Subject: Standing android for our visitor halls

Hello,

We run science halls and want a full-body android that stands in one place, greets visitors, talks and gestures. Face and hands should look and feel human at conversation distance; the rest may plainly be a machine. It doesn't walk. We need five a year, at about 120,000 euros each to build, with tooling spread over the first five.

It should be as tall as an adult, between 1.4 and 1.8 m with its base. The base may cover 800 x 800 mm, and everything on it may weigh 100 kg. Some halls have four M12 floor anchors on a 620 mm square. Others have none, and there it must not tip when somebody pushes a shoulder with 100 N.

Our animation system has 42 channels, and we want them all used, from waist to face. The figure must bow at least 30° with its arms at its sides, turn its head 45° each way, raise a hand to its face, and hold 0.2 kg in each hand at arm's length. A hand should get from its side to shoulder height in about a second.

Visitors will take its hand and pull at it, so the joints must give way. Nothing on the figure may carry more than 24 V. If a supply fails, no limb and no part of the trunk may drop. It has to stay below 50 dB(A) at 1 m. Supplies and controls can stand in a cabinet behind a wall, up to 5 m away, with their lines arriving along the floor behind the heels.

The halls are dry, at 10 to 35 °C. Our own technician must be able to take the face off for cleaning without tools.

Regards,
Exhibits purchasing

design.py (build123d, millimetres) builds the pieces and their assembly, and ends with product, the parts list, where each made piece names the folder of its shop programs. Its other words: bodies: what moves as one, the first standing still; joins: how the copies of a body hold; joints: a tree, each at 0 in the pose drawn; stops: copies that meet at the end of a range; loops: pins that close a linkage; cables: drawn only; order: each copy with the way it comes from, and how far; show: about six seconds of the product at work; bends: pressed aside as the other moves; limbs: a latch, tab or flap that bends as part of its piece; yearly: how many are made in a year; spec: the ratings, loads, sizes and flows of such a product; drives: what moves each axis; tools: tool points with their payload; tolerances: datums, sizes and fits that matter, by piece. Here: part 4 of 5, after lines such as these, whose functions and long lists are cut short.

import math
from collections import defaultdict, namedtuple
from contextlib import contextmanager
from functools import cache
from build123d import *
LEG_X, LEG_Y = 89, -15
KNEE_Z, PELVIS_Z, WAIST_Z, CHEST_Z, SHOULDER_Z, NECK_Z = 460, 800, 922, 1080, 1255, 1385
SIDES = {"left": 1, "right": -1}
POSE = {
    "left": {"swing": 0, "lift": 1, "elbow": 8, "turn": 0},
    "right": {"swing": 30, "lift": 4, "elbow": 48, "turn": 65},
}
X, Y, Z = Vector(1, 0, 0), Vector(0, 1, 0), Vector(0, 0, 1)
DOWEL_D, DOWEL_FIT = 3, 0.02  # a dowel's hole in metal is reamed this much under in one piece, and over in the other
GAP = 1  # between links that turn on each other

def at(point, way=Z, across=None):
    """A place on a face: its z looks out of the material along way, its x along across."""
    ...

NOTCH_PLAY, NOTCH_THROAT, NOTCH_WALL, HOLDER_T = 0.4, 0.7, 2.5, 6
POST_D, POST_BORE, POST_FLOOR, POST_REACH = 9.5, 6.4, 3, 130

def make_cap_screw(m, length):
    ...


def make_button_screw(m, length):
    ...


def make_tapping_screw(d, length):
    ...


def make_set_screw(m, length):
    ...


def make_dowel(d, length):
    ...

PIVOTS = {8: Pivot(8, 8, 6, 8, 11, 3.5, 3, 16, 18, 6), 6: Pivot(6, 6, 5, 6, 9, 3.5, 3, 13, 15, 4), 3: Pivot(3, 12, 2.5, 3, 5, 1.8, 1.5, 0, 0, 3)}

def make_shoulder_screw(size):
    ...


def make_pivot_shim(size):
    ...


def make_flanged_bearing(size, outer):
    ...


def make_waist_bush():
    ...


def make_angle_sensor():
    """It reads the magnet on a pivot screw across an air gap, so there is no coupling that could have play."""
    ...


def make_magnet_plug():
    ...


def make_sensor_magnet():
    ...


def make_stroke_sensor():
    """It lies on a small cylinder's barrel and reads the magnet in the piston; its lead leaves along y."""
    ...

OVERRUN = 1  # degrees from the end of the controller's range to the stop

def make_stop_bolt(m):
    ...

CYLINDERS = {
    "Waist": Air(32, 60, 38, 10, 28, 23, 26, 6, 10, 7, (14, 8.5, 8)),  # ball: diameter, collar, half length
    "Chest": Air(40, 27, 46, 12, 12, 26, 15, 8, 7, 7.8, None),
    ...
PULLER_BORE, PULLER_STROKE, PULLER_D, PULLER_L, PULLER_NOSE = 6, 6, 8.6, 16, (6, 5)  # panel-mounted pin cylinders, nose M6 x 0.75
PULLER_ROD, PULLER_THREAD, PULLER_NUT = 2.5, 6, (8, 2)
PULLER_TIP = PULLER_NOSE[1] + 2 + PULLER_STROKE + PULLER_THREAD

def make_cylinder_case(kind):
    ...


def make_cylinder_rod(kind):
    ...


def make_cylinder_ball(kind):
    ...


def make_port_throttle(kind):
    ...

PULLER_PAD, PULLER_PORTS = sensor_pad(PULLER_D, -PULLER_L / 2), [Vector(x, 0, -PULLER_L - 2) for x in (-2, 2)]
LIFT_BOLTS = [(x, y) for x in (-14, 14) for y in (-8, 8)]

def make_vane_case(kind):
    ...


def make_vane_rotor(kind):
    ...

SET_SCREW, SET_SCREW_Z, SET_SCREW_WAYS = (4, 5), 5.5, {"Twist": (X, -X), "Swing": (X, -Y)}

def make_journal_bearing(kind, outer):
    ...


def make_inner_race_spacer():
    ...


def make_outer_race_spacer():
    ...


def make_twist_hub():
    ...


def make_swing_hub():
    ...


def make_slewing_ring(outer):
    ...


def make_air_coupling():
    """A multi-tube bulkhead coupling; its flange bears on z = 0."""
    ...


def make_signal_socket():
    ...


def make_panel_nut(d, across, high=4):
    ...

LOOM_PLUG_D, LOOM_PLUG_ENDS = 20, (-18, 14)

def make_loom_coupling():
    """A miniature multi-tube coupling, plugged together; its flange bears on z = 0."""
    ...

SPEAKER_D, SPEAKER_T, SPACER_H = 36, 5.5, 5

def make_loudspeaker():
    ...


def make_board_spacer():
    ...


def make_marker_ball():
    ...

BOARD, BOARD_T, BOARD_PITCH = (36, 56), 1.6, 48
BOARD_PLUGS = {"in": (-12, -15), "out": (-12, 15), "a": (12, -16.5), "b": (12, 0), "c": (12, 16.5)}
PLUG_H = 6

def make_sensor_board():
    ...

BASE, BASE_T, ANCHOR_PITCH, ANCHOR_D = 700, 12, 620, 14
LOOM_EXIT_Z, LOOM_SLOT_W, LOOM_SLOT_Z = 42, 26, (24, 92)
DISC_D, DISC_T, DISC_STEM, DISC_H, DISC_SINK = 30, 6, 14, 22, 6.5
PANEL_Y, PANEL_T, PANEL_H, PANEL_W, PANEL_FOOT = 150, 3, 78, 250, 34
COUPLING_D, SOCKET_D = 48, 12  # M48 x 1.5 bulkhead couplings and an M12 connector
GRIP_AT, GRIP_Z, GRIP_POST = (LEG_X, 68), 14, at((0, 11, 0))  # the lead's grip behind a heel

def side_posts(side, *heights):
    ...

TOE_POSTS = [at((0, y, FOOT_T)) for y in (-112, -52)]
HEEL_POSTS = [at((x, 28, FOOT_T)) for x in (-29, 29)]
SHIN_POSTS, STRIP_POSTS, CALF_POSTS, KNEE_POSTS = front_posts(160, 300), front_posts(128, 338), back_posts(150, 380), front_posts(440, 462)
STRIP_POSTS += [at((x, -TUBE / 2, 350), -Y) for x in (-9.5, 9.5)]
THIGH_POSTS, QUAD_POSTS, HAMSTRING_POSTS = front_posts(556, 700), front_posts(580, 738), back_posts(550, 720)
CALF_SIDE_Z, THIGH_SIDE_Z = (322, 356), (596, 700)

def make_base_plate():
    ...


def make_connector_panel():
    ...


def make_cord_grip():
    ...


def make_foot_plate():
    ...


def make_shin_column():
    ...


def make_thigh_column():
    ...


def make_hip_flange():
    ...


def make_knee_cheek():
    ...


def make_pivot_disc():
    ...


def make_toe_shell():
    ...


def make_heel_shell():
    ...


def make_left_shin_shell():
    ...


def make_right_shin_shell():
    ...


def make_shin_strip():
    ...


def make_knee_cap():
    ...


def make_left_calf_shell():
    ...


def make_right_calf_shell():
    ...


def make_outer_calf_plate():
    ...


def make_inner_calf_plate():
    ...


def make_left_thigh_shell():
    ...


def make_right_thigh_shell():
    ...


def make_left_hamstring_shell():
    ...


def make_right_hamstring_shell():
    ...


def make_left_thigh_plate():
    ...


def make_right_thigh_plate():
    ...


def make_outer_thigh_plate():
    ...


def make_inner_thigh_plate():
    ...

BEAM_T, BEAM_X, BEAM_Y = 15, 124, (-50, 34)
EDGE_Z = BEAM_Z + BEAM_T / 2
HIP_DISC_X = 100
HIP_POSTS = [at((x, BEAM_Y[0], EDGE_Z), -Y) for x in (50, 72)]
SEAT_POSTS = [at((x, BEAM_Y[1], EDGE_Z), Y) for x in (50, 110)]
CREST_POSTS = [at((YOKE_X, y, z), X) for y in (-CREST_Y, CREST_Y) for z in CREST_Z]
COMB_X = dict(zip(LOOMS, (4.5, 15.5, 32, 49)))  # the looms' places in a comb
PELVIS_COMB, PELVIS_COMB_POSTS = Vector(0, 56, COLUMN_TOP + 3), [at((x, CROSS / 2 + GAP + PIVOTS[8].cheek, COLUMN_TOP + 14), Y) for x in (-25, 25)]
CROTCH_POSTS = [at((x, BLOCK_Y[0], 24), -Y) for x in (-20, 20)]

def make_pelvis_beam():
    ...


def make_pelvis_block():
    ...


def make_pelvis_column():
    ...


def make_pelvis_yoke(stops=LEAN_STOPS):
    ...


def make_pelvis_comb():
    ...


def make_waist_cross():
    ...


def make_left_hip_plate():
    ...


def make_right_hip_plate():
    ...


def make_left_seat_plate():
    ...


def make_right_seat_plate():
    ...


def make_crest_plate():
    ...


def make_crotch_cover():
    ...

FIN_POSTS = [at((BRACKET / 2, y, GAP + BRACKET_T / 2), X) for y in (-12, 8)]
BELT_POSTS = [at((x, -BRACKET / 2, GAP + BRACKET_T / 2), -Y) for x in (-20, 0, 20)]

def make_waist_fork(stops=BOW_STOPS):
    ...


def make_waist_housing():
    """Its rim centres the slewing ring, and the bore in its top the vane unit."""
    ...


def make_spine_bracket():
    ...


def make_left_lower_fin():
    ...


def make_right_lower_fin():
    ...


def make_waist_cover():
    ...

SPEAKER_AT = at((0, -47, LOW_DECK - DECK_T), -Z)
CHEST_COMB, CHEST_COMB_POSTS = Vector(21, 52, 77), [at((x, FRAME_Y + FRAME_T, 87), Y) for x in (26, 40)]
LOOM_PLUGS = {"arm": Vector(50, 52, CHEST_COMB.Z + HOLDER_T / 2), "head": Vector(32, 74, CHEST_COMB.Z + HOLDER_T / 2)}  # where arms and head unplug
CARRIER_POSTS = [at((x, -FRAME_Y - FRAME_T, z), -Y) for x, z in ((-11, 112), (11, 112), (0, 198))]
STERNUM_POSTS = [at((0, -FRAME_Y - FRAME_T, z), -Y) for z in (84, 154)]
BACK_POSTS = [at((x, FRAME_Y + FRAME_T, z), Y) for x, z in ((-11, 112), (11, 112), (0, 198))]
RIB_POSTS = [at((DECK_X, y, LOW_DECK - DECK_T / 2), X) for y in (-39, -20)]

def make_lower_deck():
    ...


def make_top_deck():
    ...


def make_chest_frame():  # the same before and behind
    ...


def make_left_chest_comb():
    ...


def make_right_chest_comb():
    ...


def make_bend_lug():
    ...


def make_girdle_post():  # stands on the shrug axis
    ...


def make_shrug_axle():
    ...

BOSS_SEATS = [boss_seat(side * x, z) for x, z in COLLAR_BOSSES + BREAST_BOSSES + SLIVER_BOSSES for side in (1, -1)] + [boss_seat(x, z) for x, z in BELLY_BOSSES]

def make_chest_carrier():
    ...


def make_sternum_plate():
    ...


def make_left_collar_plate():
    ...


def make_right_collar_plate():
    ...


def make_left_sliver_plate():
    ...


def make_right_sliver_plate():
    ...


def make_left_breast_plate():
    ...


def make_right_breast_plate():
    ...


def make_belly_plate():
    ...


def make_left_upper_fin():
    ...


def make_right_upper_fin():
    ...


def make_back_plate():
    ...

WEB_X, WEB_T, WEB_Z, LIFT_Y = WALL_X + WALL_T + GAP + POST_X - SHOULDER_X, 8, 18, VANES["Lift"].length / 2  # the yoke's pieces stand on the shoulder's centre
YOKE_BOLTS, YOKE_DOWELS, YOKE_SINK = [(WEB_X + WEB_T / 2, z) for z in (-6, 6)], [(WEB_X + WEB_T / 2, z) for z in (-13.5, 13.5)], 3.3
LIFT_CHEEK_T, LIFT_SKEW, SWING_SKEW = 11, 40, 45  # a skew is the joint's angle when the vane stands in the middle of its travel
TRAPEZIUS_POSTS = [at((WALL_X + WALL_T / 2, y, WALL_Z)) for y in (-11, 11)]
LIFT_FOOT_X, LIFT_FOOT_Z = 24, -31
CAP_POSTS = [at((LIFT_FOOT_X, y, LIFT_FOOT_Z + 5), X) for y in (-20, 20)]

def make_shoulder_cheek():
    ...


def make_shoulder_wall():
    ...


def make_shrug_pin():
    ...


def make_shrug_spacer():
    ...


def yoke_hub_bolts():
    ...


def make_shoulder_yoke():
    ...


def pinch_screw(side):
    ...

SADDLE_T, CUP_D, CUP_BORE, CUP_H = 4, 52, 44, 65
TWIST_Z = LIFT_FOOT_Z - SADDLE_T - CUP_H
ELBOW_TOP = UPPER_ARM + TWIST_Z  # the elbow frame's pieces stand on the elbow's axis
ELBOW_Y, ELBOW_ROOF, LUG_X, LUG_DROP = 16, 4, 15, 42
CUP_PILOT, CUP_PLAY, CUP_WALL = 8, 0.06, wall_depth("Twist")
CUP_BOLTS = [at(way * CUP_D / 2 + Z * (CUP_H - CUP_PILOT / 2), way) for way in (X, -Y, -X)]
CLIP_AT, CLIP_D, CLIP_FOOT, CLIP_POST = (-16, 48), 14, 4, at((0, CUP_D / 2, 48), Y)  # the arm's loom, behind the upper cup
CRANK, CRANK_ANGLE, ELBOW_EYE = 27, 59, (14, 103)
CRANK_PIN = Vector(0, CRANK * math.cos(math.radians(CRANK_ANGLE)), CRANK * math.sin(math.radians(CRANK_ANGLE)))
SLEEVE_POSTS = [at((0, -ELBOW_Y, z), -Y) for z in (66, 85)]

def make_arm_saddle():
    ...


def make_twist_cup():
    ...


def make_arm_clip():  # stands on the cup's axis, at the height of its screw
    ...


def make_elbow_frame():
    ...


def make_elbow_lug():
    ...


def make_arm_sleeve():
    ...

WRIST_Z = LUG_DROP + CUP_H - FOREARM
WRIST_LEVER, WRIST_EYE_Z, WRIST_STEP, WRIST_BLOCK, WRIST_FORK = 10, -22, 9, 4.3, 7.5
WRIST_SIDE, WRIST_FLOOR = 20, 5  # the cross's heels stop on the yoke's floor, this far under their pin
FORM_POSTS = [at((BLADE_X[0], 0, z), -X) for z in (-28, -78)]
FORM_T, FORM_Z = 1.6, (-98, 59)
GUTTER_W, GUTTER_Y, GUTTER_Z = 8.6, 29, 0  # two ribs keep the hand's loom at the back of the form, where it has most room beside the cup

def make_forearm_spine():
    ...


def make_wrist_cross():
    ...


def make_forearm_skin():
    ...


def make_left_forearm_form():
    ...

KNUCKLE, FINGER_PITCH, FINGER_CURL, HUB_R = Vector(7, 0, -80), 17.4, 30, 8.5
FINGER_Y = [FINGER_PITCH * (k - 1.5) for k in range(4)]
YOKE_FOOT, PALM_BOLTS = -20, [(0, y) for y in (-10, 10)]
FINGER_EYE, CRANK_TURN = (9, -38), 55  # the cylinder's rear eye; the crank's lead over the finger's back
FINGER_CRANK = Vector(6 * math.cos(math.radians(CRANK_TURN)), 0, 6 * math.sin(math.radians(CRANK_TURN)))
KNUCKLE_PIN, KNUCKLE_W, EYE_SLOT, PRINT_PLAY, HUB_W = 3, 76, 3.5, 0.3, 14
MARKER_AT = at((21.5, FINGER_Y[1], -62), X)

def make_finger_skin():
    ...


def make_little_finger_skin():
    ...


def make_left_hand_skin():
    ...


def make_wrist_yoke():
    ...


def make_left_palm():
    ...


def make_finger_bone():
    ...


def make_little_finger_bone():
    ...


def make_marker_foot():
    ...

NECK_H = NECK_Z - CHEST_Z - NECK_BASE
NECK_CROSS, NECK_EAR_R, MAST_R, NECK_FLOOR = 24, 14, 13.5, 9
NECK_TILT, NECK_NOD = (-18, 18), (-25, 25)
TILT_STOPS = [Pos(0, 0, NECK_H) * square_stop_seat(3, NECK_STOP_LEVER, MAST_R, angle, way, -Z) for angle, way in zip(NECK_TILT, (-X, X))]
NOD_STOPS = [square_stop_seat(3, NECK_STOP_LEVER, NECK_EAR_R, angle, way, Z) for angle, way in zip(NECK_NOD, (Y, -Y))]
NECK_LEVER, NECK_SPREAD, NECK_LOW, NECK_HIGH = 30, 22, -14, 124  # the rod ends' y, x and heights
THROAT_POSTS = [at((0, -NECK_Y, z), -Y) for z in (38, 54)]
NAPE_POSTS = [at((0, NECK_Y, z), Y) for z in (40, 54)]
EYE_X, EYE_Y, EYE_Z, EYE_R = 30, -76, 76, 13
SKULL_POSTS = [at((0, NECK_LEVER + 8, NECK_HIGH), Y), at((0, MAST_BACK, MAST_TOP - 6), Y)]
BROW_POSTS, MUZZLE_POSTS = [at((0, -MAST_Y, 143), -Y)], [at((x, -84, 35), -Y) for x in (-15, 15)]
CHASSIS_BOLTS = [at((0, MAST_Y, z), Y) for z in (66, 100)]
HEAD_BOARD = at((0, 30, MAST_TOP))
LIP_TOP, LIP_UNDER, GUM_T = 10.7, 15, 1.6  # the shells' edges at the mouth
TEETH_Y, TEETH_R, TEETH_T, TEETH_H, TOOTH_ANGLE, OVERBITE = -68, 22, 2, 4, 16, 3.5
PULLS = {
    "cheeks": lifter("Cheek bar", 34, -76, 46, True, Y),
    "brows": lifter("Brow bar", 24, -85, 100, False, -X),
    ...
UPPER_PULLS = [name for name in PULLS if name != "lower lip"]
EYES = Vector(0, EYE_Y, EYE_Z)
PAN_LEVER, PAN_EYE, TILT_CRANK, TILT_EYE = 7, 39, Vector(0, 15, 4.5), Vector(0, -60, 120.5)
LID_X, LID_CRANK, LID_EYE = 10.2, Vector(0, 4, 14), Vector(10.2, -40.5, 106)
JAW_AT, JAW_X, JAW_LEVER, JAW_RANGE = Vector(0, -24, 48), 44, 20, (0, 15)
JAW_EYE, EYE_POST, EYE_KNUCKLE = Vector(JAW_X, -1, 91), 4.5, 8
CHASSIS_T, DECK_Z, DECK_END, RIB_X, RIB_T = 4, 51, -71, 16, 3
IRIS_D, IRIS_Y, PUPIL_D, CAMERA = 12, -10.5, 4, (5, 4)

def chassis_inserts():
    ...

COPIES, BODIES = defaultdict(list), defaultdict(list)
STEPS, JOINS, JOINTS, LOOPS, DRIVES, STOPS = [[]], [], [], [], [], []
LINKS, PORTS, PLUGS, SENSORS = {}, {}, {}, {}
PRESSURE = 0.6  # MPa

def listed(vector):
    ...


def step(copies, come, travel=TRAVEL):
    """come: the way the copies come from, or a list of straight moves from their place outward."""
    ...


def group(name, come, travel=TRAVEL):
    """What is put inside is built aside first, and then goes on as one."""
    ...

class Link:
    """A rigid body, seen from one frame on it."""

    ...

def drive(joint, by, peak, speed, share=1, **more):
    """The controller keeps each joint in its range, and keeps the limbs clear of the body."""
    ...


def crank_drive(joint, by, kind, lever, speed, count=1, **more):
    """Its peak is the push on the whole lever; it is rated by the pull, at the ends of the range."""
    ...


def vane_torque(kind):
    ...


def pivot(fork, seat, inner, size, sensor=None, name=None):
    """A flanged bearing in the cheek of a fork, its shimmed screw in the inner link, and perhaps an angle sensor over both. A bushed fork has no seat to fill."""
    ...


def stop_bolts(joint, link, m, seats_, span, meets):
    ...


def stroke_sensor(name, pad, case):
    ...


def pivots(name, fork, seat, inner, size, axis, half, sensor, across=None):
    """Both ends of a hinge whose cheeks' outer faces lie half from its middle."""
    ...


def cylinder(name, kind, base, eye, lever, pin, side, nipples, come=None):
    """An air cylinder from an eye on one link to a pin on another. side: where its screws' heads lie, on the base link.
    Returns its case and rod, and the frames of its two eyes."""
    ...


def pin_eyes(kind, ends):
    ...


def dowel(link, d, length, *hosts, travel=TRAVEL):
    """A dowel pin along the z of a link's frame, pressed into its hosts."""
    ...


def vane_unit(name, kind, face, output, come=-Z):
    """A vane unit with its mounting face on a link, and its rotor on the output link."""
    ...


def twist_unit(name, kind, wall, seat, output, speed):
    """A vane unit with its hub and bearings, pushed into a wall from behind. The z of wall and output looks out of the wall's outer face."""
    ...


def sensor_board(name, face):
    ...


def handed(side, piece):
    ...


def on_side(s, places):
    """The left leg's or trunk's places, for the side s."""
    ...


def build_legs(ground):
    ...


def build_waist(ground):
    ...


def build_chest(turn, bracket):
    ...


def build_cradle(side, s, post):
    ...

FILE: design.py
def build_arm(side, s, cradle, swing, yoke):
    arm = swing.hinge(side + " lift", (0, 0, 0), -s * Y, (0, 80), POSE[side]["lift"])
    twist = arm.hinge(side + " twist", (0, 0, TWIST_Z), s * Z, (-45, 45))
    fork = yoke.put("Shoulder yoke", X)
    yoke.screw("Cap screw M3x12", yoke_hub_bolts(), -YOKE_SINK)
    for x, z in YOKE_DOWELS:
        dowel(yoke * at((x, -LIFT_Y - GAP, z), -Y), DOWEL_D, 12, fork, travel=20)
    cup, face = arm * Pos(0, 0, TWIST_Z), at((0, -LIFT_Y, 0), -Y)
    with group(side + " arm", yoke.way(X), 70):
        unit = vane_unit(side + " lift", "Lift", arm * face, swing * face * Rot(0, 0, s * LIFT_SKEW))
        drive(side + " lift", unit, vane_torque("Lift"), 120)
        (arm * Pos(0, 0, LIFT_FOOT_Z - SADDLE_T)).put("Arm saddle", -Z)
        arm.screw("Cap screw M4x12", [at((x, y, LIFT_FOOT_Z - SADDLE_T - CUP_PILOT + 5), -Z) for x, y in LIFT_BOLTS])
        twist_cup(side + " twist", "Twist", cup, twist, 150)
        (cup * Pos(0, 0, CLIP_POST.position.Z) * Rot(0, 90 - 90 * s, 0)).put("Arm clip", Y, 30)
        cup.screw("Button screw M3x8", [CLIP_POST], CLIP_FOOT)
        dress_arm(side, s, *build_forearm(side, s, twist))
    pivot(yoke * at((0, LIFT_Y + GAP + PIVOTS[6].cheek, 0), Y), fork, arm, 6, 270, side + " lift")
    JOINS.append([yoke.put(handed(side, "lift cheek"), -Y, 30), unit[1], "clamp"])
    yoke.screw("Cap screw M4x20", [at((x, -LIFT_Y - GAP - LIFT_CHEEK_T, z), -Y) for x, z in YOKE_BOLTS])
    yoke.screw("Cap screw M5x25", [pinch_screw(s)])
    (cradle * Rot(0, 0, 90 - 90 * s)).cover(handed(side, "trapezius plate"), on_side(s, TRAPEZIUS_POSTS), Z)
    (arm * Rot(0, 0, 90 - 90 * s)).cover("Shoulder cap", CAP_POSTS, X)


def twist_cup(name, kind, cup, output, speed):
    with group(name + " cup", cup.way(-Z), 30):
        twist_unit(name, kind, cup * at((0, 0, 0), -Z), cup.put("Twist cup"), output * at((0, 0, 0), -Z), speed)
    cup.screw("Button screw M3x8", CUP_BOLTS)

def build_forearm(side, s, twist):
    pose, frame = POSE[side], twist * Pos(0, 0, -ELBOW_TOP)
    elbow = frame.hinge(side + " elbow", (0, 0, 0), -X, (5, 115), pose["elbow"])
    fore = elbow.hinge(side + " turn", (0, 0, -LUG_DROP - CUP_H), s * Z, (-80, 80), pose["turn"])
    fork = frame.put("Elbow frame", -Z)
    frame.screw("Cap screw M5x12", [at((0, 0, ELBOW_TOP - GAP - ELBOW_ROOF), -Z)])
    spine = fore * Rot(0, 0, 90 - 90 * s)
    with group(side + " elbow", frame.way(-Z), 140):
        elbow.put("Elbow lug")
        twist_cup(side + " turn", "Forearm", elbow * Pos(0, 0, -LUG_DROP - CUP_H), fore, 180)
        unit, ends = cylinder(side + " elbow", "Elbow", frame, (0, *ELBOW_EYE), elbow, CRANK_PIN, -X, Y)
        pin_eyes("Elbow", ends[1:])
    pin_eyes("Elbow", ends[:1])
    crank_drive(side + " elbow", unit, "Elbow", CRANK, 150)
    pivots(side + " elbow", frame * Rot(0, 0, 90 - 90 * s), fork, elbow, 6, X, LUG_X + GAP + PIVOTS[6].cheek, 180)
    spine.put("Forearm spine", -Z)
    spine.screw("Cap screw M5x14", [at((0, 0, -7), -Z)])
    flex = spine.hinge(side + " wrist flex", (0, 0, WRIST_Z), Y, (-40, 40))
    wrist = flex.hinge(side + " wrist side", (0, 0, -WRIST_STEP), s * X, (-WRIST_SIDE, WRIST_SIDE)) * Pos(0, 0, WRIST_STEP)
    half, lower = CYLINDERS["Wrist"].ball[2], []
    for way, joint, other, lever in ((s, " wrist flex", " wrist side", WRIST_LEVER), (-s, " wrist side", " wrist flex", WRIST_BLOCK + half)):
        unit, ends = cylinder(side + joint, "Wrist", spine, (WRIST_LEVER, way * (WRIST_FORK + half), WRIST_EYE_Z), wrist, (WRIST_LEVER, way * (WRIST_BLOCK + half), 0), way * Y, -X)
        pin_eyes("Wrist", ends[:1])
        lower.append(ends[1])
        crank_drive(side + joint, unit, "Wrist", lever, 180, 2, **{"with": side + other})
    heel = flex.put("Wrist cross", -Z)
    STOPS.extend({"joint": side + " wrist side", "at": way * (WRIST_SIDE + OVERRUN), "between": [heel, heel.replace("cross", "yoke")]} for way in (-1, 1))
    (spine * at((0, -WRIST_BLOCK - 0.2, WRIST_Z), Y)).put("Shoulder screw 3", Z, 25)
    form = fore.cover(handed(side, "forearm form"), on_side(s, FORM_POSTS), -Z, 220)
    with group(side + " hand", wrist.way(-Z)):
        palm, bones = build_hand(side, s, wrist)
    (wrist * at((WRIST_BLOCK + 0.2, 0, -WRIST_STEP), -X)).put("Shoulder screw 3", Z, 25)
    pin_eyes("Wrist", lower)
    return frame, fore, form, wrist, palm, bones


def build_hand(side, s, wrist):
    hand, bones, knuckle = wrist * Rot(0, 0, 90 - 90 * s), [], Vector(s * KNUCKLE.X, 0, KNUCKLE.Z)
    palm = hand.put(handed(side, "palm"))
    wrist.put("Wrist yoke")
    wrist.screw("Tapping screw 2.9x9.5", [Pos(x, y, YOKE_FOOT + 3) for x, y in PALM_BOLTS])
    for name, rows in ((" index", FINGER_Y[:1]), (" fingers", FINGER_Y[1:])):
        digit, own = hand.hinge(side + name, knuckle, s * Y, (10, 90), FINGER_CURL), []
        driven = rows[len(rows) // 2]
        with group(side + name, hand.way(s * X - Z * 0.01)):
            for y in rows:
                bone, little = digit * Pos(0, y, 0) * Rot(0, 0, 90 - 90 * s), y == FINGER_Y[-1]
                own.append(bone.put("Little finger bone" if little else "Finger bone", -Z))
                bones.append((bone, "Little finger skin" if little else "Finger skin", own[-1]))
            crank = Vector(s * FINGER_CRANK.X, driven, FINGER_CRANK.Z)
            unit, ends = cylinder(side + name, "Finger", hand, (s * FINGER_EYE[0], driven, FINGER_EYE[1]), digit, crank, Y, -s * X, Z)
            dowel(ends[1], 2, HUB_W if len(rows) == 1 else 48, *own)
        dowel(ends[0] * Rot(180 * (driven < 0), 0, 0), 2, 12, palm)
        crank_drive(side + name, unit, "Finger", FINGER_CRANK.length, 200)
    dowel(hand * at(knuckle, Y), KNUCKLE_PIN, KNUCKLE_W, palm, travel=90)
    return palm, bones


def build_head(neck):
    post = neck.put("Neck post")
    neck.screw("Cap screw M5x16", [Pos(0, 0, NECK_FLOOR)], depth=NECK_H)
    stop_bolts("neck tilt", neck, 3, TILT_STOPS, NECK_TILT, "Head mast")
    half = NECK_CROSS / 2 + GAP + PIVOTS[6].cheek
    tilt = neck.hinge("neck tilt", (0, 0, NECK_H), Y, NECK_TILT)
    head = tilt.hinge("neck nod", (0, 0, 0), X, NECK_NOD)
    tilt.put("Neck cross")
    pivots("neck tilt", neck * Pos(0, 0, NECK_H), post, tilt, 6, -Y, half, 0)
    with group("mast", Z):
        mast = head.put("Head mast")
        stop_bolts("neck nod", head, 3, NOD_STOPS, NECK_NOD, "Neck post")
    pivots("neck nod", head, mast, tilt, 6, X, half, 180)
    for (side, s), joint, other, lever in zip(SIDES.items(), ("neck nod", "neck tilt"), ("neck tilt", "neck nod"), (NECK_LEVER, NECK_SPREAD)):
        unit, ends = cylinder(side + " neck", "Neck", head, (s * NECK_SPREAD, NECK_LEVER, NECK_HIGH), neck, (s * NECK_SPREAD, NECK_LEVER, NECK_H + NECK_LOW), s * X, s * X)
        pin_eyes("Neck", ends)
        crank_drive(joint, unit, "Neck", lever, 100, 2, **{"with": other})
    sensor_board("head board", head * HEAD_BOARD)
    JOINS.append([neck.cover("Throat form", THROAT_POSTS, -Y), neck.put("Throat skin", -Y), "snap"])
    with group("face", -Y):
        build_face(head)
    head.screw("Cap screw M3x20", CHASSIS_BOLTS)
    return head


def small_cylinder(name, kind, base, eye, lever, pin, crank, side, nipples, come, arm, speed):
    """A face cylinder, dowelled to the piece crank at a lever of arm. Returns the frame of its rear eye."""
    unit, ends = cylinder(name, kind, base, eye, lever, pin, side, nipples, come)
    dowel(ends[1], 2, 8, crank, travel=20)
    crank_drive(name, unit, kind, arm, speed)
    return ends[0]


def skin_pull(name, link):
    """A pin cylinder, its nut and its shoe, on a link that is seen from the neck's pivot."""
    one = PULLS[name]
    case, moving = link * one.case, Link(name + " rod", link.frame)
    with group(name + " cylinder", case.way(-Z), PULLER_TIP + 1):
        unit = [case.place("Skin cylinder"), (moving * one.case * Pos(0, 0, -PULLER_STROKE * one.pushes)).place("Skin cylinder rod")]
        step(unit, Z)
        stroke_sensor(name, case * PULLER_PAD, unit[0])
    (case * Pos(0, 0, RIB_T)).put("Skin cylinder nut", Z, PULLER_TIP - RIB_T - PULLER_STROKE * one.pushes + 0.5)
    step([(moving * one.place).place(one.shoe)], case.way(Z), PULLER_THREAD + 0.5)  # the rod turns freely, and is screwed into it
    JOINTS.append({"name": name, "type": "slide", "on": link.name, "moves": moving.name, "at": listed(case.point()), "axis": listed(link.way(one.way)), "range": [0, PULLER_STROKE]})
    drive(name, unit, PRESSURE * math.pi * (PULLER_BORE ** 2 - PULLER_ROD ** 2) / 4, 50)
    PORTS[name] = (case, PULLER_PORTS, -Z)


def build_face(head):
    chassis = head.put("Face chassis")
    for place in chassis_inserts():
        JOINS.append([(head * place).put("Heat-set insert", Z, 20), chassis, "press"])  # its knurl is melted in
    jaw = head.hinge("jaw", JAW_AT, X, JAW_RANGE)
    build_eyes(head, chassis)
    for name in UPPER_PULLS:
        skin_pull(name, head)
    with group("jaw", -Z):
        bone = jaw.put("Jaw")
        skin_pull("lower lip", jaw * Pos(-JAW_AT))
        JOINS.append([(jaw * Pos(Vector(0, TEETH_Y + OVERBITE, LIP_TOP) - JAW_AT)).put("Teeth"), bone, "glue"])
    for s in (1, -1):
        dowel(head * at(JAW_AT + X * s * (JAW_X - 3), s * X), 3, 12, chassis, travel=30)
    dowel(small_cylinder("jaw", "Finger", head, JAW_EYE, jaw, (JAW_X, JAW_LEVER, 0), bone, X, Y, Y, JAW_LEVER, 100), 2, 8, chassis)


def build_eyes(head, chassis):
    eyes = head.hinge("eye tilt", EYES, X, (-20, 20))
    lids = head.hinge("lids", EYES, X, (0, 45))
    with group("eyes", [-5.5 * Y, 1.5 * Z - Y, 7 * Z - 2.5 * Y, -90 * Y]):
        frame = eyes.put("Eye frame")
        for side, s in SIDES.items():
            eye = eyes.hinge(side + " eye", (s * EYE_X, 0, 0), Z, (-30, 30)) * Rot(0, 90 - 90 * s, 0)
            with group(side + " eyeball", -Y):
                ball = eye.put("Eyeball")
                if s < 0:
                    JOINS.append([eye.put("Eye camera", -Y, 20), ball, "glue"])
                JOINS.append([eye.put("Iris", -Y, 20), ball, "glue"])
            dowel(eyes * at((s * EYE_X, 0, 0), -Z), 2, 20, frame, travel=25)
            dowel(small_cylinder(side + " eye", "Eye", eyes, (s * (EYE_X + PAN_LEVER), PAN_EYE, 0), eye, (PAN_LEVER, 0, 0), ball, -Z, s * X, s * X, PAN_LEVER, 300), 2, 8, frame)
    dowel(small_cylinder("eye tilt", "Eye", head, TILT_EYE, eyes, TILT_CRANK, frame, -X, -Y, [Z - 5.5 * Y, -11.5 * X, 60 * Z], TILT_CRANK.Y, 300), 2, 8, chassis)
    with group("lids", -Y):
        lid_eye = small_cylinder("lids", "Eye", head, LID_EYE, lids, LID_CRANK + X * LID_X, lids.put("Eyelids"), X, -Z, Y + Z, LID_CRANK.length, 300)
    dowel(lid_eye, 2, 8, chassis)
    for s in (1, -1):
        step([pin := (head * at(EYES + X * s * 0.2, s * X)).place("Dowel 3x12")], [12.6 * s * X, 10 * Y, 70 * Z])
        JOINS.append([pin, chassis, "press"])


def dress_legs(ground):
    for side, s in SIDES.items():
        leg = ground * Pos(s * LEG_X, LEG_Y, 0)
        outward = leg * Rot(0, 0, 90 - 90 * s)
        leg.cover("Toe shell", TOE_POSTS, Z - Y * 0.5)
        for piece, posts, come in (
                (handed(side, "shin shell"), SHIN_POSTS, -Y), ("Shin strip", STRIP_POSTS, -Y), ("Knee cap", KNEE_POSTS, -Y),
                (handed(side, "thigh shell"), THIGH_POSTS, -Y), (handed(side, "thigh plate"), QUAD_POSTS, -Y), (handed(side, "hamstring shell"), HAMSTRING_POSTS, Y)):
            leg.cover(piece, posts, come)
        for way, name in ((1, "Outer"), (-1, "Inner")):
            outward.cover(name + " calf plate", side_posts(way, *CALF_SIDE_Z), way * X, 35)
        outward.cover("Outer thigh plate", side_posts(1, *THIGH_SIDE_Z), X, 35)


def dress_trunk(ground, turn, chest):
    pelvis = ground * Pos(0, 0, PELVIS_Z)
    pelvis.cover("Crotch cover", CROTCH_POSTS, -Y)
    turn.cover("Waist cover", BELT_POSTS, -Y)
    with group("chest plates", -Y, 90):
        chest.put("Chest carrier")
        chest.put("Belly plate", -Y)
        for side in SIDES:
            for piece in ("collar plate", "sliver plate", "breast plate"):
                chest.put(handed(side, piece), -Y)
        chest.screw("Tapping screw 2.9x9.5", [seat * Pos(0, 0, -POST_FLOOR) * Rot(180, 0, 0) for seat in BOSS_SEATS])
    chest.screw("Button screw M3x8", CARRIER_POSTS, POST_FLOOR)
    chest.cover("Sternum plate", STERNUM_POSTS, -Y, 90)
    pelvis.cover("Pelvis comb", PELVIS_COMB_POSTS, Y)
    for side, s in SIDES.items():
        chest.cover(handed(side, "chest comb"), on_side(s, CHEST_COMB_POSTS), Y)
        for x, y, z in LOOM_PLUGS.values():
            (chest * Pos(s * x, y, z)).put("Loom coupling", Z, 20)
            (chest * at((s * x, y, z - HOLDER_T), -Z, Y)).put("Loom coupling nut", Z, 14)
    for side, s in SIDES.items():
        disc = pelvis * at((s * HIP_DISC_X, BEAM_Y[0], EDGE_Z), -Y)
        disc.put("Pivot disc")
        disc.screw("Cap screw M6x25", [Location()], DISC_H - DISC_SINK)
        pelvis.cover(handed(side, "hip plate"), on_side(s, HIP_POSTS), -Y)
        (pelvis * Rot(0, 0, 90 - 90 * s)).cover("Crest plate", CREST_POSTS, X, 120)
        turn.cover(handed(side, "lower fin"), on_side(s, FIN_POSTS), s * X, 90)
        chest.cover(handed(side, "upper fin"), on_side(s, RIB_POSTS), s * X, 90)


def dress_arm(side, s, frame, fore, form, wrist, palm, bones):
    frame.cover("Arm sleeve", SLEEVE_POSTS, -Y)
    hand = wrist * Rot(0, 0, 90 - 90 * s)
    fore.pull_on("Forearm skin", form)  # the skins overlap and fold at wrist and knuckles, but each is drawn stiff on one link
    for bone, skin, copy in bones:
        bone.pull_on(skin, copy)
    hand.pull_on(handed(side, "hand skin"), palm)
    marker = hand * on_side(s, [MARKER_AT])[0]
    foot = marker.put("Marker foot", Z, 20)
    JOINS.extend([[foot, palm, "glue"], [(marker * Pos(0, 0, 5)).put("Marker ball", Z, 20), foot, "glue"]])


def dress_head(neck, head):
    neck.cover("Nape collar", NAPE_POSTS, Y)
    with group("face shell", -Y, 130):
        front = head.put("Skull front")
        JOINS.append([(head * Pos(0, TEETH_Y, LIP_UNDER) * Rot(0, 180, 0)).put("Teeth"), front, "glue"])
    head.screw("Button screw M3x8", BROW_POSTS + MUZZLE_POSTS, POST_FLOOR, 100)
    back = head.cover("Skull back", SKULL_POSTS, Y, 90)
    JOINS.append([head.put("Crown"), back, "glue"])
    head.pull_on("Face skin", front, "snap")  # drawn at rest; it stretches with the jaw and the shoes that it is buttoned to


def close_backs(ground, chest):
    """These go on last, once the looms are drawn in, plugged and tested for leaks."""
    chest.cover("Back plate", BACK_POSTS, Y, 90)
    for side, s in SIDES.items():
        leg = ground * Pos(s * LEG_X, LEG_Y, 0)
        (ground * Pos(0, 0, PELVIS_Z)).cover(handed(side, "seat plate"), on_side(s, SEAT_POSTS), Y)
        leg.cover("Heel shell", HEEL_POSTS, Z + Y * 0.5, 80)
        leg.cover(handed(side, "calf shell"), CALF_POSTS, Y)


def build_robot():
    ground = Link("frame", Pos(0, 0, BASE_T))
    build_legs(ground)
    dress_legs(ground)
    turn, bracket = build_waist(ground)
    chest, neck, posts = build_chest(turn, bracket)
    cradles = {side: build_cradle(side, s, posts[side]) for side, s in SIDES.items()}
    dress_trunk(ground, turn, chest)
    for side, s in SIDES.items():
        build_arm(side, s, *cradles[side])
    dress_head(neck, build_head(neck))
    close_backs(ground, chest)


build_robot()


# ---------------------------------------------------------------- hoses and cables
# Places are (link, x, y, z) in the left link's own frame; a route that serves both sides is mirrored for the right.
# What crosses a joint has slack for its whole range: the looms bow out behind waist, shoulders, elbows and neck.
CHAIN = {"base": "frame", "bow": "waist bow link", "waist": "waist turn link", "chest": "chest bend link", "neck": "neck turn link", "head": "neck nod link", "eyes": "eye tilt link", "jaw": "jaw link"}
TURNED = ("shrug", "wrist side")  # the right one of these stands half a turn round
COUPLING_WAYS = {"trunk": (10, 0), "arm": (-5, 7), "head": (-2, -10)}
LANES = {"lead": (8, -10), "head": (-1, -8), "arm": (-4, 5), "trunk": (8, -1)}  # side by side in a leg's tube
FORKS = {  # where a loom is held or led, or where its sleeve opens and hoses leave it, and its heading there
    "grip": (("base", *GRIP_AT, GRIP_Z), (0, -1, 0)),
    **{f"{level} {loom}": (("base", LEG_X + x, LEG_Y + y, z), (0, 0, 1)) for loom, (x, y) in LANES.items() for level, z in (("shin", 170), ("thigh", 720))},
    "hip": (("base", 88, -14, 812), (-0.45, 0.4, 1)),
    **{f"pelvis {loom}": (("base", *(PELVIS_COMB + X * x + Z * PELVIS_Z)), (0, 0, 1)) for loom, x in COMB_X.items()},
    **{f"chest {loom}": (("chest", *(CHEST_COMB + X * x)), (0, 0, 1)) for loom, x in COMB_X.items() if loom not in LOOM_PLUGS},
    **{f"{end} {loom}": (("chest", *(point + Z * z)), (0, 0, 1)) for loom, point in LOOM_PLUGS.items() for end, z in zip(("under", "chest"), LOOM_PLUG_ENDS)},
    "upper arm": (("lift", *CLIP_AT, TWIST_Z + CLIP_POST.position.Z), (0, 0, -1)),
    "cuff": (("turn", 0, GUTTER_Y + 2.5, FORM_Z[1]), (0, 0, -1)),
    "sleeve": (("twist", -14, 42, -64), (0.1, -0.2, -1)),  # this fork and the next two are laced to their links, with twine that isn't drawn
    "forearm": (("turn", 0, 28, -12), (0, -0.15, -1)),
    "skull": (("head", 25, 13, 22), (0.2, -0.3, 1)),
}
ROUTES = {  # by finish: sides, diameter, from, to, and the places between
    "black nylon braid": [  # looms
        ("lr", 15, "coupling:arm", "fork:under arm", ("base", 86, 8, 61), "fork:shin arm", "fork:thigh arm", ("base", 88, -8, 784), "fork:pelvis arm", ("bow", 27, 63, 4),
         ("bow", 12, 112, 52), ("waist", 9, 122, -32), ("waist", 11, 119, 2), ("chest", 23, 78, 6)),
        ("lr", 11, "coupling:trunk", "fork:hip", ("base", 95, -1, 54), "fork:shin trunk", "fork:thigh trunk", ("base", 94, -23, 761)),
        ("lr", 10, "coupling:head", "fork:under head", ("base", 83, 3, 47), "fork:shin head", "fork:thigh head", ("base", 77, -15, 791), ("base", 44, 31, 834), "fork:pelvis head",
         ("bow", 14, 66, 0), ("bow", 22, 125, 37), ("waist", 42, 134, -38), ("chest", 46, 75, 21)),
        ("lr", 10, "fork:chest head", "fork:skull", ("chest", 45, 79, 134), ("chest", 43, 77, 166), ("chest", 11, 67, 202), ("neck", 5, 44, 9), ("neck", 30, 20, 55)),
        ("lr", 11, "fork:hip", "fork:pelvis trunk", ("base", 53, 50, 872)),
        ("lr", 10, "fork:pelvis trunk", "fork:chest trunk", ("base", 52, 107, 967), ("waist", 25, 122, -9), ("chest", 41, 77, 11)),
        ("l", 14, "fork:chest arm", "fork:upper arm", ("shrug", 10, 62, -4), ("shrug", 44, 56, 30), ("shrug", 90, 54, 21)),
        ("r", 14, "fork:chest arm", "fork:upper arm", ("shrug", 10, 61, -26), ("shrug", 38, 62, 12), ("shrug", 75, 59, 17), ("shrug", 104, 53, -4)),
        ("lr", 10, "fork:upper arm", "fork:sleeve", ("lift", -13, 71, -106)),
        ("l", 8, "fork:sleeve", "fork:forearm", ("twist", -11, 45, -81), ("twist", 3, 93, -115), ("elbow", 7, 90, -8), ("elbow", 1, 38, -32), "fork:cuff", ("turn", 0, 31, 7)),
        ("r", 8, "fork:sleeve", "fork:forearm", ("twist", -7, 65, -127), ("elbow", -10, 59, 28), ("elbow", -15, 58, 10), "fork:cuff", ("turn", 0, 31, 5)),
    ],
    "black polyurethane": [  # air hoses
        ("lr", 3, "fork:hip", "A:* waist", ("base", 74, -9, 832)),
        ("lr", 3, "fork:hip", "B:* waist", ("base", 89, -31, 901), ("base", 82, -29, 912), ("base", 61, -22, 915)),
        ("l", 3, "fork:pelvis trunk", "A:waist turn", ("bow", 12, 63, 37)),
        ("l", 3, "fork:pelvis trunk", "B:waist turn", ("bow", 13, 63, 29)),
        ("r", 3, "fork:chest trunk", "A:chest bend", ("chest", 67, 44, 88), ("chest", 61, 31, 82)),
        ("r", 3, "fork:chest trunk", "B:chest bend", ("chest", 67, 60, 88), ("chest", 60, 74, 81)),
        ("lr", 3, "fork:chest trunk", "A:* reach", ("chest", 36, 25, 104), ("chest", 24, 2, 108), ("chest", 33, -29, 104)),
        ("lr", 3, "fork:chest trunk", "B:* reach", ("chest", 45, 27, 98), ("chest", 27, 13, 99)),
        ("lr", 3, "fork:chest trunk", "A:* shrug", ("chest", 104, 37, 95)),
        ("lr", 3, "fork:chest trunk", "B:* shrug", ("chest", 86, 54, 99), ("chest", 110, 32, 84)),
        ("lr", 3, "fork:chest arm", "A:* swing", ("chest", 59, 42, 122), ("shrug", 19, 1, -51)),
        ("lr", 3, "fork:chest arm", "B:* swing", ("chest", 56, 56, 126), ("shrug", 16, 10, -38)),
        ("lr", 3, "fork:upper arm", "A:* lift", ("lift", -21, 58, -70), ("lift", -16, 84, -45), ("lift", -3, 55, -35), ("lift", -3, 34, -32)),
        ("lr", 3, "fork:upper arm", "B:* lift", ("lift", 14, 63, -70)),
        ("lr", 3, "fork:upper arm", "A:* twist", ("lift", -3, 58, -70), ("lift", 8, 71, -59), ("lift", 4, 69, -43), ("lift", -2, 56, -36), ("lift", -4, 43, -36)),
        ("lr", 3, "fork:upper arm", "B:* twist", ("lift", -11, 47, -61), ("lift", 1, 43, -61), ("lift", 7, 36, -52), ("lift", 5, 26, -43)),
        ("lr", 3, "fork:upper arm", "A:* elbow", ("lift", 9, 54, -70)),
        ("lr", 3, "fork:upper arm", "B:* elbow", ("twist", -17, 66, -40)),
        ("l", 3, "fork:sleeve", "A:* turn", ("twist", -1, 82, -137), ("elbow", 0, 77, -28), ("elbow", -3, 34, -44)),
        ("r", 3, "fork:sleeve", "A:* turn", ("twist", -10, 49, -144), ("elbow", -8, 60, -1), ("elbow", -6, 57, -21), ("elbow", -4, 41, -39)),
        ("l", 3, "fork:sleeve", "B:* turn", ("twist", -6, 81, -130), ("elbow", -2, 83, -16), ("elbow", 2, 73, -31), ("elbow", 4, 38, -43)),
        ("r", 3, "fork:sleeve", "B:* turn", ("twist", -5, 50, -146), ("elbow", -1, 60, -5), ("elbow", 2, 48, -31)),
        ("lr", 2, "fork:forearm", "A:* wrist flex", ("turn", -7, 18, -27), ("turn", -5, 14, -32)),
        ("lr", 2, "fork:forearm", "B:* wrist flex"),
        ("lr", 2, "fork:forearm", "A:* wrist side", ("turn", -1, 19, -25)),
        ("lr", 2, "fork:forearm", "B:* wrist side", ("turn", -2, 11, -37)),
        ("lr", 2, "fork:forearm", "A:* index", ("turn", -9, 14, -114), ("wrist side", -16, -3, -26)),
        ("lr", 2, "fork:forearm", "B:* index", ("wrist side", -10, 12, 5)),
        ("lr", 2, "fork:forearm", "A:* fingers", ("turn", -6, 21, -86), ("wrist side", -14, 3, 3)),
        ("lr", 2, "fork:forearm", "B:* fingers", ("wrist side", -13, 5, -4)),
        ("r", 3, "fork:chest trunk", "A:neck turn", ("chest", 37, 21, 118), ("chest", -21, 18, 123)),
        ("r", 3, "fork:chest trunk", "B:neck turn", ("chest", 35, 22, 122), ("chest", -22, 14, 126)),
        ("lr", 3, "fork:skull", "A:* neck", ("head", 40, 10, 47)),
        ("lr", 3, "fork:skull", "B:* neck", ("head", 46, 2, 41), ("head", 52, 18, 51)),
        ("l", 2, "fork:skull", "A:jaw"),
        ("l", 2, "fork:skull", "B:jaw"),
        ("lr", 1.5, "fork:skull", "A:* eye", ("head", 41, -3, 59)),
        ("lr", 1.5, "fork:skull", "B:* eye", ("head", 33, -22, 34)),
        ("r", 1.5, "fork:skull", "A:eye tilt", ("head", 43, -49, 86)),
        ("r", 1.5, "fork:skull", "B:eye tilt", ("head", 41, -57, 87)),
        ("l", 1.5, "fork:skull", "A:lids", ("head", 22, 0, 60)),
        ("l", 1.5, "fork:skull", "B:lids", ("head", 13, -22, 40)),
        ("r", 1.5, "fork:skull", "A:brows", ("head", 23, -15, 77), ("head", 15, -79, 138)),
        ("r", 1.5, "fork:skull", "B:brows", ("head", 10, -73, 138)),
        ("l", 1.5, "fork:skull", "A:cheeks", ("head", 26, -14, 29), ("head", 14, -67, 11)),
        ("l", 1.5, "fork:skull", "B:cheeks", ("head", 27, -37, 23)),
        ("lr", 1.5, "fork:skull", "A:* mouth corner", ("head", 36, -21, 40)),
        ("lr", 1.5, "fork:skull", "B:* mouth corner", ("head", 37, -22, 40)),
        ("r", 1.5, "fork:skull", "A:upper lip", ("head", 48, -27, 46)),
        ("r", 1.5, "fork:skull", "B:upper lip", ("head", 48, -26, 46)),
        ("l", 1.5, "fork:skull", "A:lower lip", ("head", 9, -37, 27)),
        ("l", 1.5, "fork:skull", "B:lower lip", ("head", 5, -44, 22)),
        ("lr", 1.5, "fork:skull", "A:* pucker"),
        ("lr", 1.5, "fork:skull", "B:* pucker"),
    ],
    "black rubber": [  # leads
        ("l", 4, "socket", "in:pelvis board", ("base", 49, 113, 38), ("base", 75, 102, 27), "fork:grip", ("base", 99, -12, 57), "fork:shin lead", "fork:thigh lead",
         ("base", 77, -12, 756), ("base", 77, -6, 793), ("base", 24, 65, 800)),
        ("r", 4, "socket", "fork:chest lead", ("base", 49, 113, 38), ("base", 75, 102, 27), "fork:grip", ("base", 99, -12, 57), "fork:shin lead", "fork:thigh lead",
         ("base", 77, -5, 790), ("base", 60, 44, 827), "fork:pelvis lead", ("base", 2, 129, 946), ("waist", 4, 85, -20), ("chest", 14, 81, 25)),
        ("l", 4, "out:pelvis board", "in:chest board", ("base", 12, 66, 852), "fork:pelvis lead", ("base", 2, 129, 946), ("waist", 4, 85, -20),
         ("chest", 14, 81, 25), "fork:chest lead", ("chest", 22, 54, 92), ("chest", 5, 59, 107), ("chest", -10, 55, 121)),
        ("l", 4, "out:chest board", "in:head board", ("chest", 12, 61, 140), ("chest", 10, 44, 184), ("chest", 10, 40, 198), ("chest", 8, 37, 212), ("neck", 1, 32, 16),
         ("neck", -13, 20, 41), ("neck", -18, 14, 57), ("head", -22, 9, -2), ("head", -22, 7, 51), ("head", -24, 5, 113), ("head", -38, -14, 195)),
        ("l", 1.5, "fork:hip", "sensor:waist lean"),
        ("l", 3, "fork:hip", "a:pelvis board", ("base", 28, 54, 815)),
        ("l", 1.5, "fork:pelvis trunk", "sensor:waist bow", ("bow", 49, 26, 21)),
        ("l", 1.5, "fork:pelvis trunk", "sensor:waist turn", ("bow", 3, 41, 37)),
        ("l", 1.5, "fork:pelvis trunk", "sensor:chest bend", ("bow", 23, 71, 25), ("waist", 27, 53, 1)),
        ("lr", 1.5, "fork:chest arm", "sensor:* reach", ("chest", 56, 36, 138)),
        ("lr", 1.5, "fork:chest arm", "sensor:* shrug", ("chest", 70, 61, 152)),
        ("lr", 1.5, "fork:chest arm", "sensor:* swing", ("chest", 63, 51, 128), ("shrug", 10, 33, -31)),
        ("lr", 1.5, "fork:upper arm", "sensor:* lift", ("swing", -21, 36, -60)),
        ("lr", 1.5, "fork:upper arm", "sensor:* twist", ("lift", -22, 74, -54)),
        ("lr", 1.5, "fork:sleeve", "sensor:* elbow", ("twist", 9, 34, -97)),
        ("l", 1.5, "fork:sleeve", "sensor:* turn", ("twist", -1, 78, -132), ("elbow", 2, 78, -19), ("elbow", 3, 64, -34)),
        ("r", 1.5, "fork:sleeve", "sensor:* turn", ("twist", -6, 50, -143), ("elbow", -3, 58, -2), ("elbow", -1, 48, -25), ("elbow", 0, 23, -42)),
        ("l", 3, "fork:chest arm", "c:chest board"),
        ("r", 3, "fork:chest arm", "a:chest board"),
        ("lr", 2, "fork:chest arm", "b:chest board"),
        ("r", 1.5, "b:chest board", "sensor:neck turn", ("chest", -29, 39, 146), ("chest", -18, 3, 146)),
        ("l", 1.5, "b:chest board", "sensor:neck tilt", ("chest", 8, 45, 196), ("chest", 15, 10, 236), ("neck", 13, -17, 46)),
        ("l", 1.5, "fork:skull", "sensor:neck nod", ("head", 26, 7, 27), ("head", 26, 0, 24)),
        ("lr", 1, "fork:forearm", "sensor:* wrist flex", ("turn", -1, 27, -16), ("turn", -11, 16, -30)),
        ("lr", 1, "fork:forearm", "sensor:* wrist side", ("turn", 0, 21, -19), ("turn", -2, -6, -19), ("turn", -10, -10, -29)),
        ("lr", 1, "fork:forearm", "sensor:* index", ("turn", -2, 24, -39), ("wrist side", -10, 11, 16), ("wrist side", -11, -1, -23), ("wrist side", -10, -22, -35)),
        ("lr", 1, "fork:forearm", "sensor:* fingers", ("turn", -12, 22, -70), ("wrist side", -11, 5, -14), ("wrist side", -11, 7, -34)),
        ("l", 1, "fork:skull", "sensor:jaw", ("head", 50, 7, 85)),
        ("lr", 1, "fork:skull", "sensor:* eye", ("head", 64, -21, 70)),
        ("r", 1, "fork:skull", "sensor:eye tilt"),
        ("l", 1, "fork:skull", "sensor:lids"),
        ("r", 1, "fork:skull", "sensor:brows", ("head", 15, -45, 114)),
        ("l", 1, "fork:skull", "sensor:cheeks"),
        ("lr", 1, "fork:skull", "sensor:* mouth corner", ("head", 35, -19, 38)),
        ("r", 1, "fork:skull", "sensor:upper lip", ("head", 30, -19, 28), ("head", 22, -30, 25)),
        ("l", 1, "fork:skull", "sensor:lower lip"),
        ("lr", 1, "fork:skull", "sensor:* pucker"),
        ("l", 3, "fork:skull", "a:head board", ("head", 24, 12, 49), ("head", 26, 12, 129), ("head", 41, 10, 165), ("head", 24, 12, 175)),
        ("r", 3, "fork:skull", "b:head board", ("head", 14, 18, 83), ("head", -43, 10, 177)),
        ("r", 1.2, "fork:chest lead", "speaker:+", ("chest", -1, -4, 50)),
        ("r", 1.2, "fork:chest lead", "speaker:-", ("chest", 4, 19, 69)),
        ("r", 2, "fork:chest lead", "fork:skull", ("chest", 4, 82, 147), ("chest", -26, 72, 202), ("neck", 13, 26, 50)),
        ("r", 1, "fork:skull", "camera", ("head", 24, 7, 43), ("head", 21, -11, 69), ("eyes", 20, 21, 5), ("eyes", 18, 6, 0)),
    ],
}


def spot(side, link, x, y, z):
    s = SIDES[side]
    link_ = LINKS[CHAIN.get(link, f"{side} {link} link")]
    return link_, (Vector(x, s * y, z) if link in TURNED else Vector(s * x, y, z))


def terminal(side, name):
    """Where a cable starts or ends: its link, its point on it, and the way out of it."""
    kind, _, rest = name.partition(":")
    rest, s = rest.replace("* ", side + " "), SIDES[side]
    if kind == "fork":
        (link, *point), heading = FORKS[rest]
        return *spot(side, link, *point), spot(side, link, *heading)[1]
    if kind == "coupling":
        x, z = COUPLING_WAYS[rest]
        return *spot(side, "base", LEG_X + x, PANEL_Y - 14, LOOM_EXIT_Z + z), -Y
    if kind == "socket":
        return LINKS["frame"], Vector(2.5 * s, PANEL_Y - 7, LOOM_EXIT_Z), -Y
    if kind == "speaker":
        return LINKS[CHAIN["chest"]], SPEAKER_AT.position + Vector({"+": 2, "-": -2}[rest], 7, SPEAKER_T), (Y + Z).normalized()
    if kind == "camera":
        return LINKS["right eye link"], Vector(0, IRIS_Y + CAMERA[1], 0), Y
    if kind == "sensor":
        return SENSORS[rest]
    if kind in BOARD_PLUGS:
        return PLUGS[rest], Vector(*BOARD_PLUGS[kind], BOARD_T + PLUG_H), Z
    case, both, way = PORTS[rest]
    swapped = s < 0 and both[0].X != both[1].X
    return case, both[(kind == "B") != swapped], way


def cable(side, d, finish, start, end, places):
    stops = [terminal(side, place) if isinstance(place, str) else (*spot(side, *place), None) for place in (start, *places, end)]
    points = [link.point(point) for link, point, _ in stops]
    ways = [link.way(way) if way is not None else (points[k + 1] - points[k]).normalized() + (points[k] - points[k - 1]).normalized() for k, (link, _, way) in enumerate(stops)]
    ways[-1] *= 1 if end.startswith("fork") else -1
    return {"d": d, "finish": finish, "through": [[link.name, listed(point), listed(way.normalized())] for (link, _, _), point, way in zip(stops, points, ways)]}


def cables():
    return [cable(side, d, finish, start, end, places) for finish, routes in ROUTES.items() for sides, d, start, end, *places in routes for side in SIDES if side[0] in sides]


def copies(name, piece):
    return [place * piece for place in COPIES[name]]


if __name__ == "__main__":
    assembly = Compound(children=[
        *copies("Base plate", make_base_plate()),  # Base plate
        *copies("Connector panel", make_connector_panel()),  # Connector panel
        *copies("Cap screw M6x12", make_cap_screw(6, 12)),  # Cap screw M6x12
        *copies("Air coupling", make_air_coupling()),  # Air coupling
        *copies("Coupling nut", make_panel_nut(COUPLING_D, 55)),  # Coupling nut
        *copies("Signal socket", make_signal_socket()),  # Signal socket
        *copies("Socket nut", make_panel_nut(SOCKET_D, 17)),  # Socket nut
        *copies("Foot plate", make_foot_plate()),  # Foot plate
        *copies("Shin column", make_shin_column()),  # Shin column
        *copies("Knee cheek", make_knee_cheek()),  # Knee cheek
        *copies("Thigh column", make_thigh_column()),  # Thigh column
        *copies("Hip flange", make_hip_flange()),  # Hip flange
        *copies("Inner thigh plate", make_inner_thigh_plate()),  # Inner thigh plate
        *copies("Button screw M3x8", make_button_screw(3, 8)),  # Button screw M3x8
        *copies("Cap screw M10x20", make_cap_screw(10, 20)),  # Cap screw M10x20
        *copies("Pivot disc", make_pivot_disc()),  # Pivot disc
        *copies("Cap screw M6x25", make_cap_screw(6, 25)),  # Cap screw M6x25
        *copies("Cord grip", make_cord_grip()),  # Cord grip
        *copies("Toe shell", make_toe_shell()),  # Toe shell
        *copies("Heel shell", make_heel_shell()),  # Heel shell
        *copies("Left shin shell", make_left_shin_shell()),  # Left shin shell
        *copies("Shin strip", make_shin_strip()),  # Shin strip
        *copies("Knee cap", make_knee_cap()),  # Knee cap
        *copies("Left calf shell", make_left_calf_shell()),  # Left calf shell
        *copies("Left thigh shell", make_left_thigh_shell()),  # Left thigh shell
        *copies("Left thigh plate", make_left_thigh_plate()),  # Left thigh plate
        *copies("Left hamstring shell", make_left_hamstring_shell()),  # Left hamstring shell
        *copies("Outer calf plate", make_outer_calf_plate()),  # Outer calf plate
        *copies("Inner calf plate", make_inner_calf_plate()),  # Inner calf plate
        *copies("Outer thigh plate", make_outer_thigh_plate()),  # Outer thigh plate
        *copies("Right shin shell", make_right_shin_shell()),  # Right shin shell
        *copies("Right calf shell", make_right_calf_shell()),  # Right calf shell
        *copies("Right thigh shell", make_right_thigh_shell()),  # Right thigh shell
        *copies("Right thigh plate", make_right_thigh_plate()),  # Right thigh plate
        *copies("Right hamstring shell", make_right_hamstring_shell()),  # Right hamstring shell
        *copies("Pelvis beam", make_pelvis_beam()),  # Pelvis beam
        *copies("Pelvis block", make_pelvis_block()),  # Pelvis block
        *copies("Pelvis column", make_pelvis_column()),  # Pelvis column
        *copies("Cap screw M5x70", make_cap_screw(5, 70)),  # Cap screw M5x70
        *copies("Board spacer", make_board_spacer()),  # Board spacer
        *copies("Sensor board", make_sensor_board()),  # Sensor board
        *copies("Cap screw M3x12", make_cap_screw(3, 12)),  # Cap screw M3x12
        *copies("Pelvis yoke", make_pelvis_yoke()),  # Pelvis yoke
        *copies("Cap screw M5x16", make_cap_screw(5, 16)),  # Cap screw M5x16
        *copies("Waist cross", make_waist_cross()),  # Waist cross
        *copies("Waist bush", make_waist_bush()),  # Waist bush
        *copies("Bearing F688 outer ring", make_flanged_bearing(8, outer=True)),  # Bearing F688 outer ring
        *copies("Bearing F688 inner ring", make_flanged_bearing(8, outer=False)),  # Bearing F688 inner ring
        *copies("Shoulder screw 8", make_shoulder_screw(8)),  # Shoulder screw 8
        *copies("Pivot shim 8", make_pivot_shim(8)),  # Pivot shim 8
        *copies("Pivot shim 6", make_pivot_shim(6)),  # Pivot shim 6
        *copies("Magnet plug", make_magnet_plug()),  # Magnet plug
        *copies("Sensor magnet", make_sensor_magnet()),  # Sensor magnet
        *copies("Angle sensor", make_angle_sensor()),  # Angle sensor
        *copies("Stroke sensor", make_stroke_sensor()),  # Stroke sensor
        *copies("Stop bolt M4", make_stop_bolt(4)),  # Stop bolt M4
        *copies("Stop bolt M3", make_stop_bolt(3)),  # Stop bolt M3
        *copies("Port throttle", make_port_throttle("Waist")),  # Port throttle
        *copies("Chest port throttle", make_port_throttle("Chest")),  # Chest port throttle
        *copies("Cap screw M2x6", make_cap_screw(2, 6)),  # Cap screw M2x6
        *copies("Waist housing", make_waist_housing()),  # Waist housing
        *copies("Waist vane case", make_vane_case("Waist")),  # Waist vane case
        *copies("Waist vane rotor", make_vane_rotor("Waist")),  # Waist vane rotor

        *copies("Cap screw M3x8", make_cap_screw(3, 8)),  # Cap screw M3x8
        *copies("Waist fork", make_waist_fork()),  # Waist fork
        *copies("Cap screw M3x14", make_cap_screw(3, 14)),  # Cap screw M3x14
        *copies("Slewing ring outer", make_slewing_ring(outer=True)),  # Slewing ring outer
        *copies("Slewing ring inner", make_slewing_ring(outer=False)),  # Slewing ring inner
        *copies("Cap screw M3x16", make_cap_screw(3, 16)),  # Cap screw M3x16
        *copies("Spine bracket", make_spine_bracket()),  # Spine bracket
        *copies("Cap screw M4x16", make_cap_screw(4, 16)),  # Cap screw M4x16
        *copies("Waist cylinder", make_cylinder_case("Waist")),  # Waist cylinder
        *copies("Waist cylinder rod", make_cylinder_rod("Waist")),  # Waist cylinder rod
        *copies("Waist cylinder ball", make_cylinder_ball("Waist")),  # Waist cylinder ball
        *copies("Lower deck", make_lower_deck()),  # Lower deck
        *copies("Loudspeaker", make_loudspeaker()),  # Loudspeaker
        *copies("Girdle post", make_girdle_post()),  # Girdle post
        *copies("Shrug axle", make_shrug_axle()),  # Shrug axle
        *copies("Girdle cylinder", make_cylinder_case("Girdle")),  # Girdle cylinder
        *copies("Girdle cylinder rod", make_cylinder_rod("Girdle")),  # Girdle cylinder rod
        *copies("Shoulder screw 6", make_shoulder_screw(6)),  # Shoulder screw 6
        *copies("Chest frame", make_chest_frame()),  # Chest frame
        *copies("Bend lug", make_bend_lug()),  # Bend lug
        *copies("Cap screw M5x14", make_cap_screw(5, 14)),  # Cap screw M5x14
        *copies("Top deck", make_top_deck()),  # Top deck
        *copies("Twist vane case", make_vane_case("Twist")),  # Twist vane case
        *copies("Twist vane rotor", make_vane_rotor("Twist")),  # Twist vane rotor
        *copies("Twist hub", make_twist_hub()),  # Twist hub
        *copies("Set screw M4x5", make_set_screw(*SET_SCREW)),  # Set screw M4x5
        *copies("Inner race spacer", make_inner_race_spacer()),  # Inner race spacer
        *copies("Outer race spacer", make_outer_race_spacer()),  # Outer race spacer
        *copies("Dowel 3x8", make_dowel(3, 8)),  # Dowel 3x8
        *copies("Bearing 17 outer ring", make_journal_bearing("Twist", outer=True)),  # Bearing 17 outer ring
        *copies("Bearing 17 inner ring", make_journal_bearing("Twist", outer=False)),  # Bearing 17 inner ring
        *copies("Chest cylinder", make_cylinder_case("Chest")),  # Chest cylinder
        *copies("Chest cylinder rod", make_cylinder_rod("Chest")),  # Chest cylinder rod
        *copies("Shrug cylinder", make_cylinder_case("Shrug")),  # Shrug cylinder
        *copies("Shrug cylinder rod", make_cylinder_rod("Shrug")),  # Shrug cylinder rod
        *copies("Shrug pin", make_shrug_pin()),  # Shrug pin
        *copies("Shrug spacer", make_shrug_spacer()),  # Shrug spacer
        *copies("Shoulder cheek", make_shoulder_cheek()),  # Shoulder cheek
        *copies("Shoulder wall", make_shoulder_wall()),  # Shoulder wall
        *copies("Swing vane case", make_vane_case("Swing")),  # Swing vane case
        *copies("Swing vane rotor", make_vane_rotor("Swing")),  # Swing vane rotor
        *copies("Swing hub", make_swing_hub()),  # Swing hub
        *copies("Bearing 25 outer ring", make_journal_bearing("Swing", outer=True)),  # Bearing 25 outer ring
        *copies("Bearing 25 inner ring", make_journal_bearing("Swing", outer=False)),  # Bearing 25 inner ring
        *copies("Button screw M4x12", make_button_screw(4, 12)),  # Button screw M4x12
        *copies("Crotch cover", make_crotch_cover()),  # Crotch cover
        *copies("Waist cover", make_waist_cover()),  # Waist cover
        *copies("Chest carrier", make_chest_carrier()),  # Chest carrier
        *copies("Belly plate", make_belly_plate()),  # Belly plate
        *copies("Left collar plate", make_left_collar_plate()),  # Left collar plate
        *copies("Left sliver plate", make_left_sliver_plate()),  # Left sliver plate
        *copies("Left breast plate", make_left_breast_plate()),  # Left breast plate
        *copies("Right collar plate", make_right_collar_plate()),  # Right collar plate
        *copies("Right sliver plate", make_right_sliver_plate()),  # Right sliver plate
        *copies("Right breast plate", make_right_breast_plate()),  # Right breast plate
        *copies("Tapping screw 2.9x9.5", make_tapping_screw(2.9, 9.5)),  # Tapping screw 2.9x9.5
        *copies("Sternum plate", make_sternum_plate()),  # Sternum plate
        *copies("Pelvis comb", make_pelvis_comb()),  # Pelvis comb
        *copies("Left chest comb", make_left_chest_comb()),  # Left chest comb
        *copies("Right chest comb", make_right_chest_comb()),  # Right chest comb
        *copies("Loom coupling", make_loom_coupling()),  # Loom coupling
        *copies("Loom coupling nut", make_panel_nut(LOOM_PLUG_D, 23, 3)),  # Loom coupling nut
        *copies("Back plate", make_back_plate()),  # Back plate
        *copies("Left hip plate", make_left_hip_plate()),  # Left hip plate
        *copies("Left seat plate", make_left_seat_plate()),  # Left seat plate
        *copies("Crest plate", make_crest_plate()),  # Crest plate
        *copies("Left lower fin", make_left_lower_fin()),  # Left lower fin
        *copies("Left upper fin", make_left_upper_fin()),  # Left upper fin
        *copies("Right hip plate", make_right_hip_plate()),  # Right hip plate
        *copies("Right seat plate", make_right_seat_plate()),  # Right seat plate
        *copies("Right lower fin", make_right_lower_fin()),  # Right lower fin
        *copies("Right upper fin", make_right_upper_fin()),  # Right upper fin
        *copies("Shoulder yoke", make_shoulder_yoke()),  # Shoulder yoke
        *copies("Cap screw M4x12", make_cap_screw(4, 12)),  # Cap screw M4x12
        *copies("Lift vane case", make_vane_case("Lift")),  # Lift vane case
        *copies("Lift vane rotor", make_vane_rotor("Lift")),  # Lift vane rotor
        *copies("Arm saddle", make_arm_saddle()),  # Arm saddle
        *copies("Twist cup", make_twist_cup()),  # Twist cup
        *copies("Arm clip", make_arm_clip()),  # Arm clip
        *copies("Cap screw M5x12", make_cap_screw(5, 12)),  # Cap screw M5x12
        *copies("Cap screw M5x25", make_cap_screw(5, 25)),  # Cap screw M5x25
        *copies("Elbow frame", make_elbow_frame()),  # Elbow frame
        *copies("Elbow lug", make_elbow_lug()),  # Elbow lug
        *copies("Forearm vane case", make_vane_case("Forearm")),  # Forearm vane case
        *copies("Forearm vane rotor", make_vane_rotor("Forearm")),  # Forearm vane rotor
        *copies("Elbow cylinder", make_cylinder_case("Elbow")),  # Elbow cylinder
        *copies("Elbow cylinder rod", make_cylinder_rod("Elbow")),  # Elbow cylinder rod
        *copies("Bearing F686 outer ring", make_flanged_bearing(6, outer=True)),  # Bearing F686 outer ring
        *copies("Bearing F686 inner ring", make_flanged_bearing(6, outer=False)),  # Bearing F686 inner ring
        *copies("Forearm spine", make_forearm_spine()),  # Forearm spine
        *copies("Wrist cylinder", make_cylinder_case("Wrist")),  # Wrist cylinder
        *copies("Wrist cylinder rod", make_cylinder_rod("Wrist")),  # Wrist cylinder rod
        *copies("Wrist cylinder ball", make_cylinder_ball("Wrist")),  # Wrist cylinder ball
        *copies("Cap screw M2x14", make_cap_screw(2, 14)),  # Cap screw M2x14
        *copies("Wrist cross", make_wrist_cross()),  # Wrist cross
        *copies("Shoulder screw 3", make_shoulder_screw(3)),  # Shoulder screw 3
        *copies("Left forearm form", make_left_forearm_form()),  # Left forearm form
        *copies("Left palm", make_left_palm()),  # Left palm
        *copies("Wrist yoke", make_wrist_yoke()),  # Wrist yoke
        *copies("Finger bone", make_finger_bone()),  # Finger bone
        *copies("Finger cylinder", make_cylinder_case("Finger")),  # Finger cylinder
        *copies("Finger cylinder rod", make_cylinder_rod("Finger")),  # Finger cylinder rod
        *copies("Dowel 2x14", make_dowel(2, 14)),  # Dowel 2x14
        *copies("Dowel 2x12", make_dowel(2, 12)),  # Dowel 2x12
        *copies("Little finger bone", make_little_finger_bone()),  # Little finger bone
        *copies("Dowel 2x48", make_dowel(2, 48)),  # Dowel 2x48
        *copies("Dowel 3x76", make_dowel(3, 76)),  # Dowel 3x76
        *copies("Arm sleeve", make_arm_sleeve()),  # Arm sleeve
        *copies("Forearm skin", make_forearm_skin()),  # Forearm skin
        *copies("Finger skin", make_finger_skin()),  # Finger skin
        *copies("Little finger skin", make_little_finger_skin()),  # Little finger skin
        *copies("Left hand skin", make_left_hand_skin()),  # Left hand skin
        *copies("Marker foot", make_marker_foot()),  # Marker foot
        *copies("Marker ball", make_marker_ball()),  # Marker ball
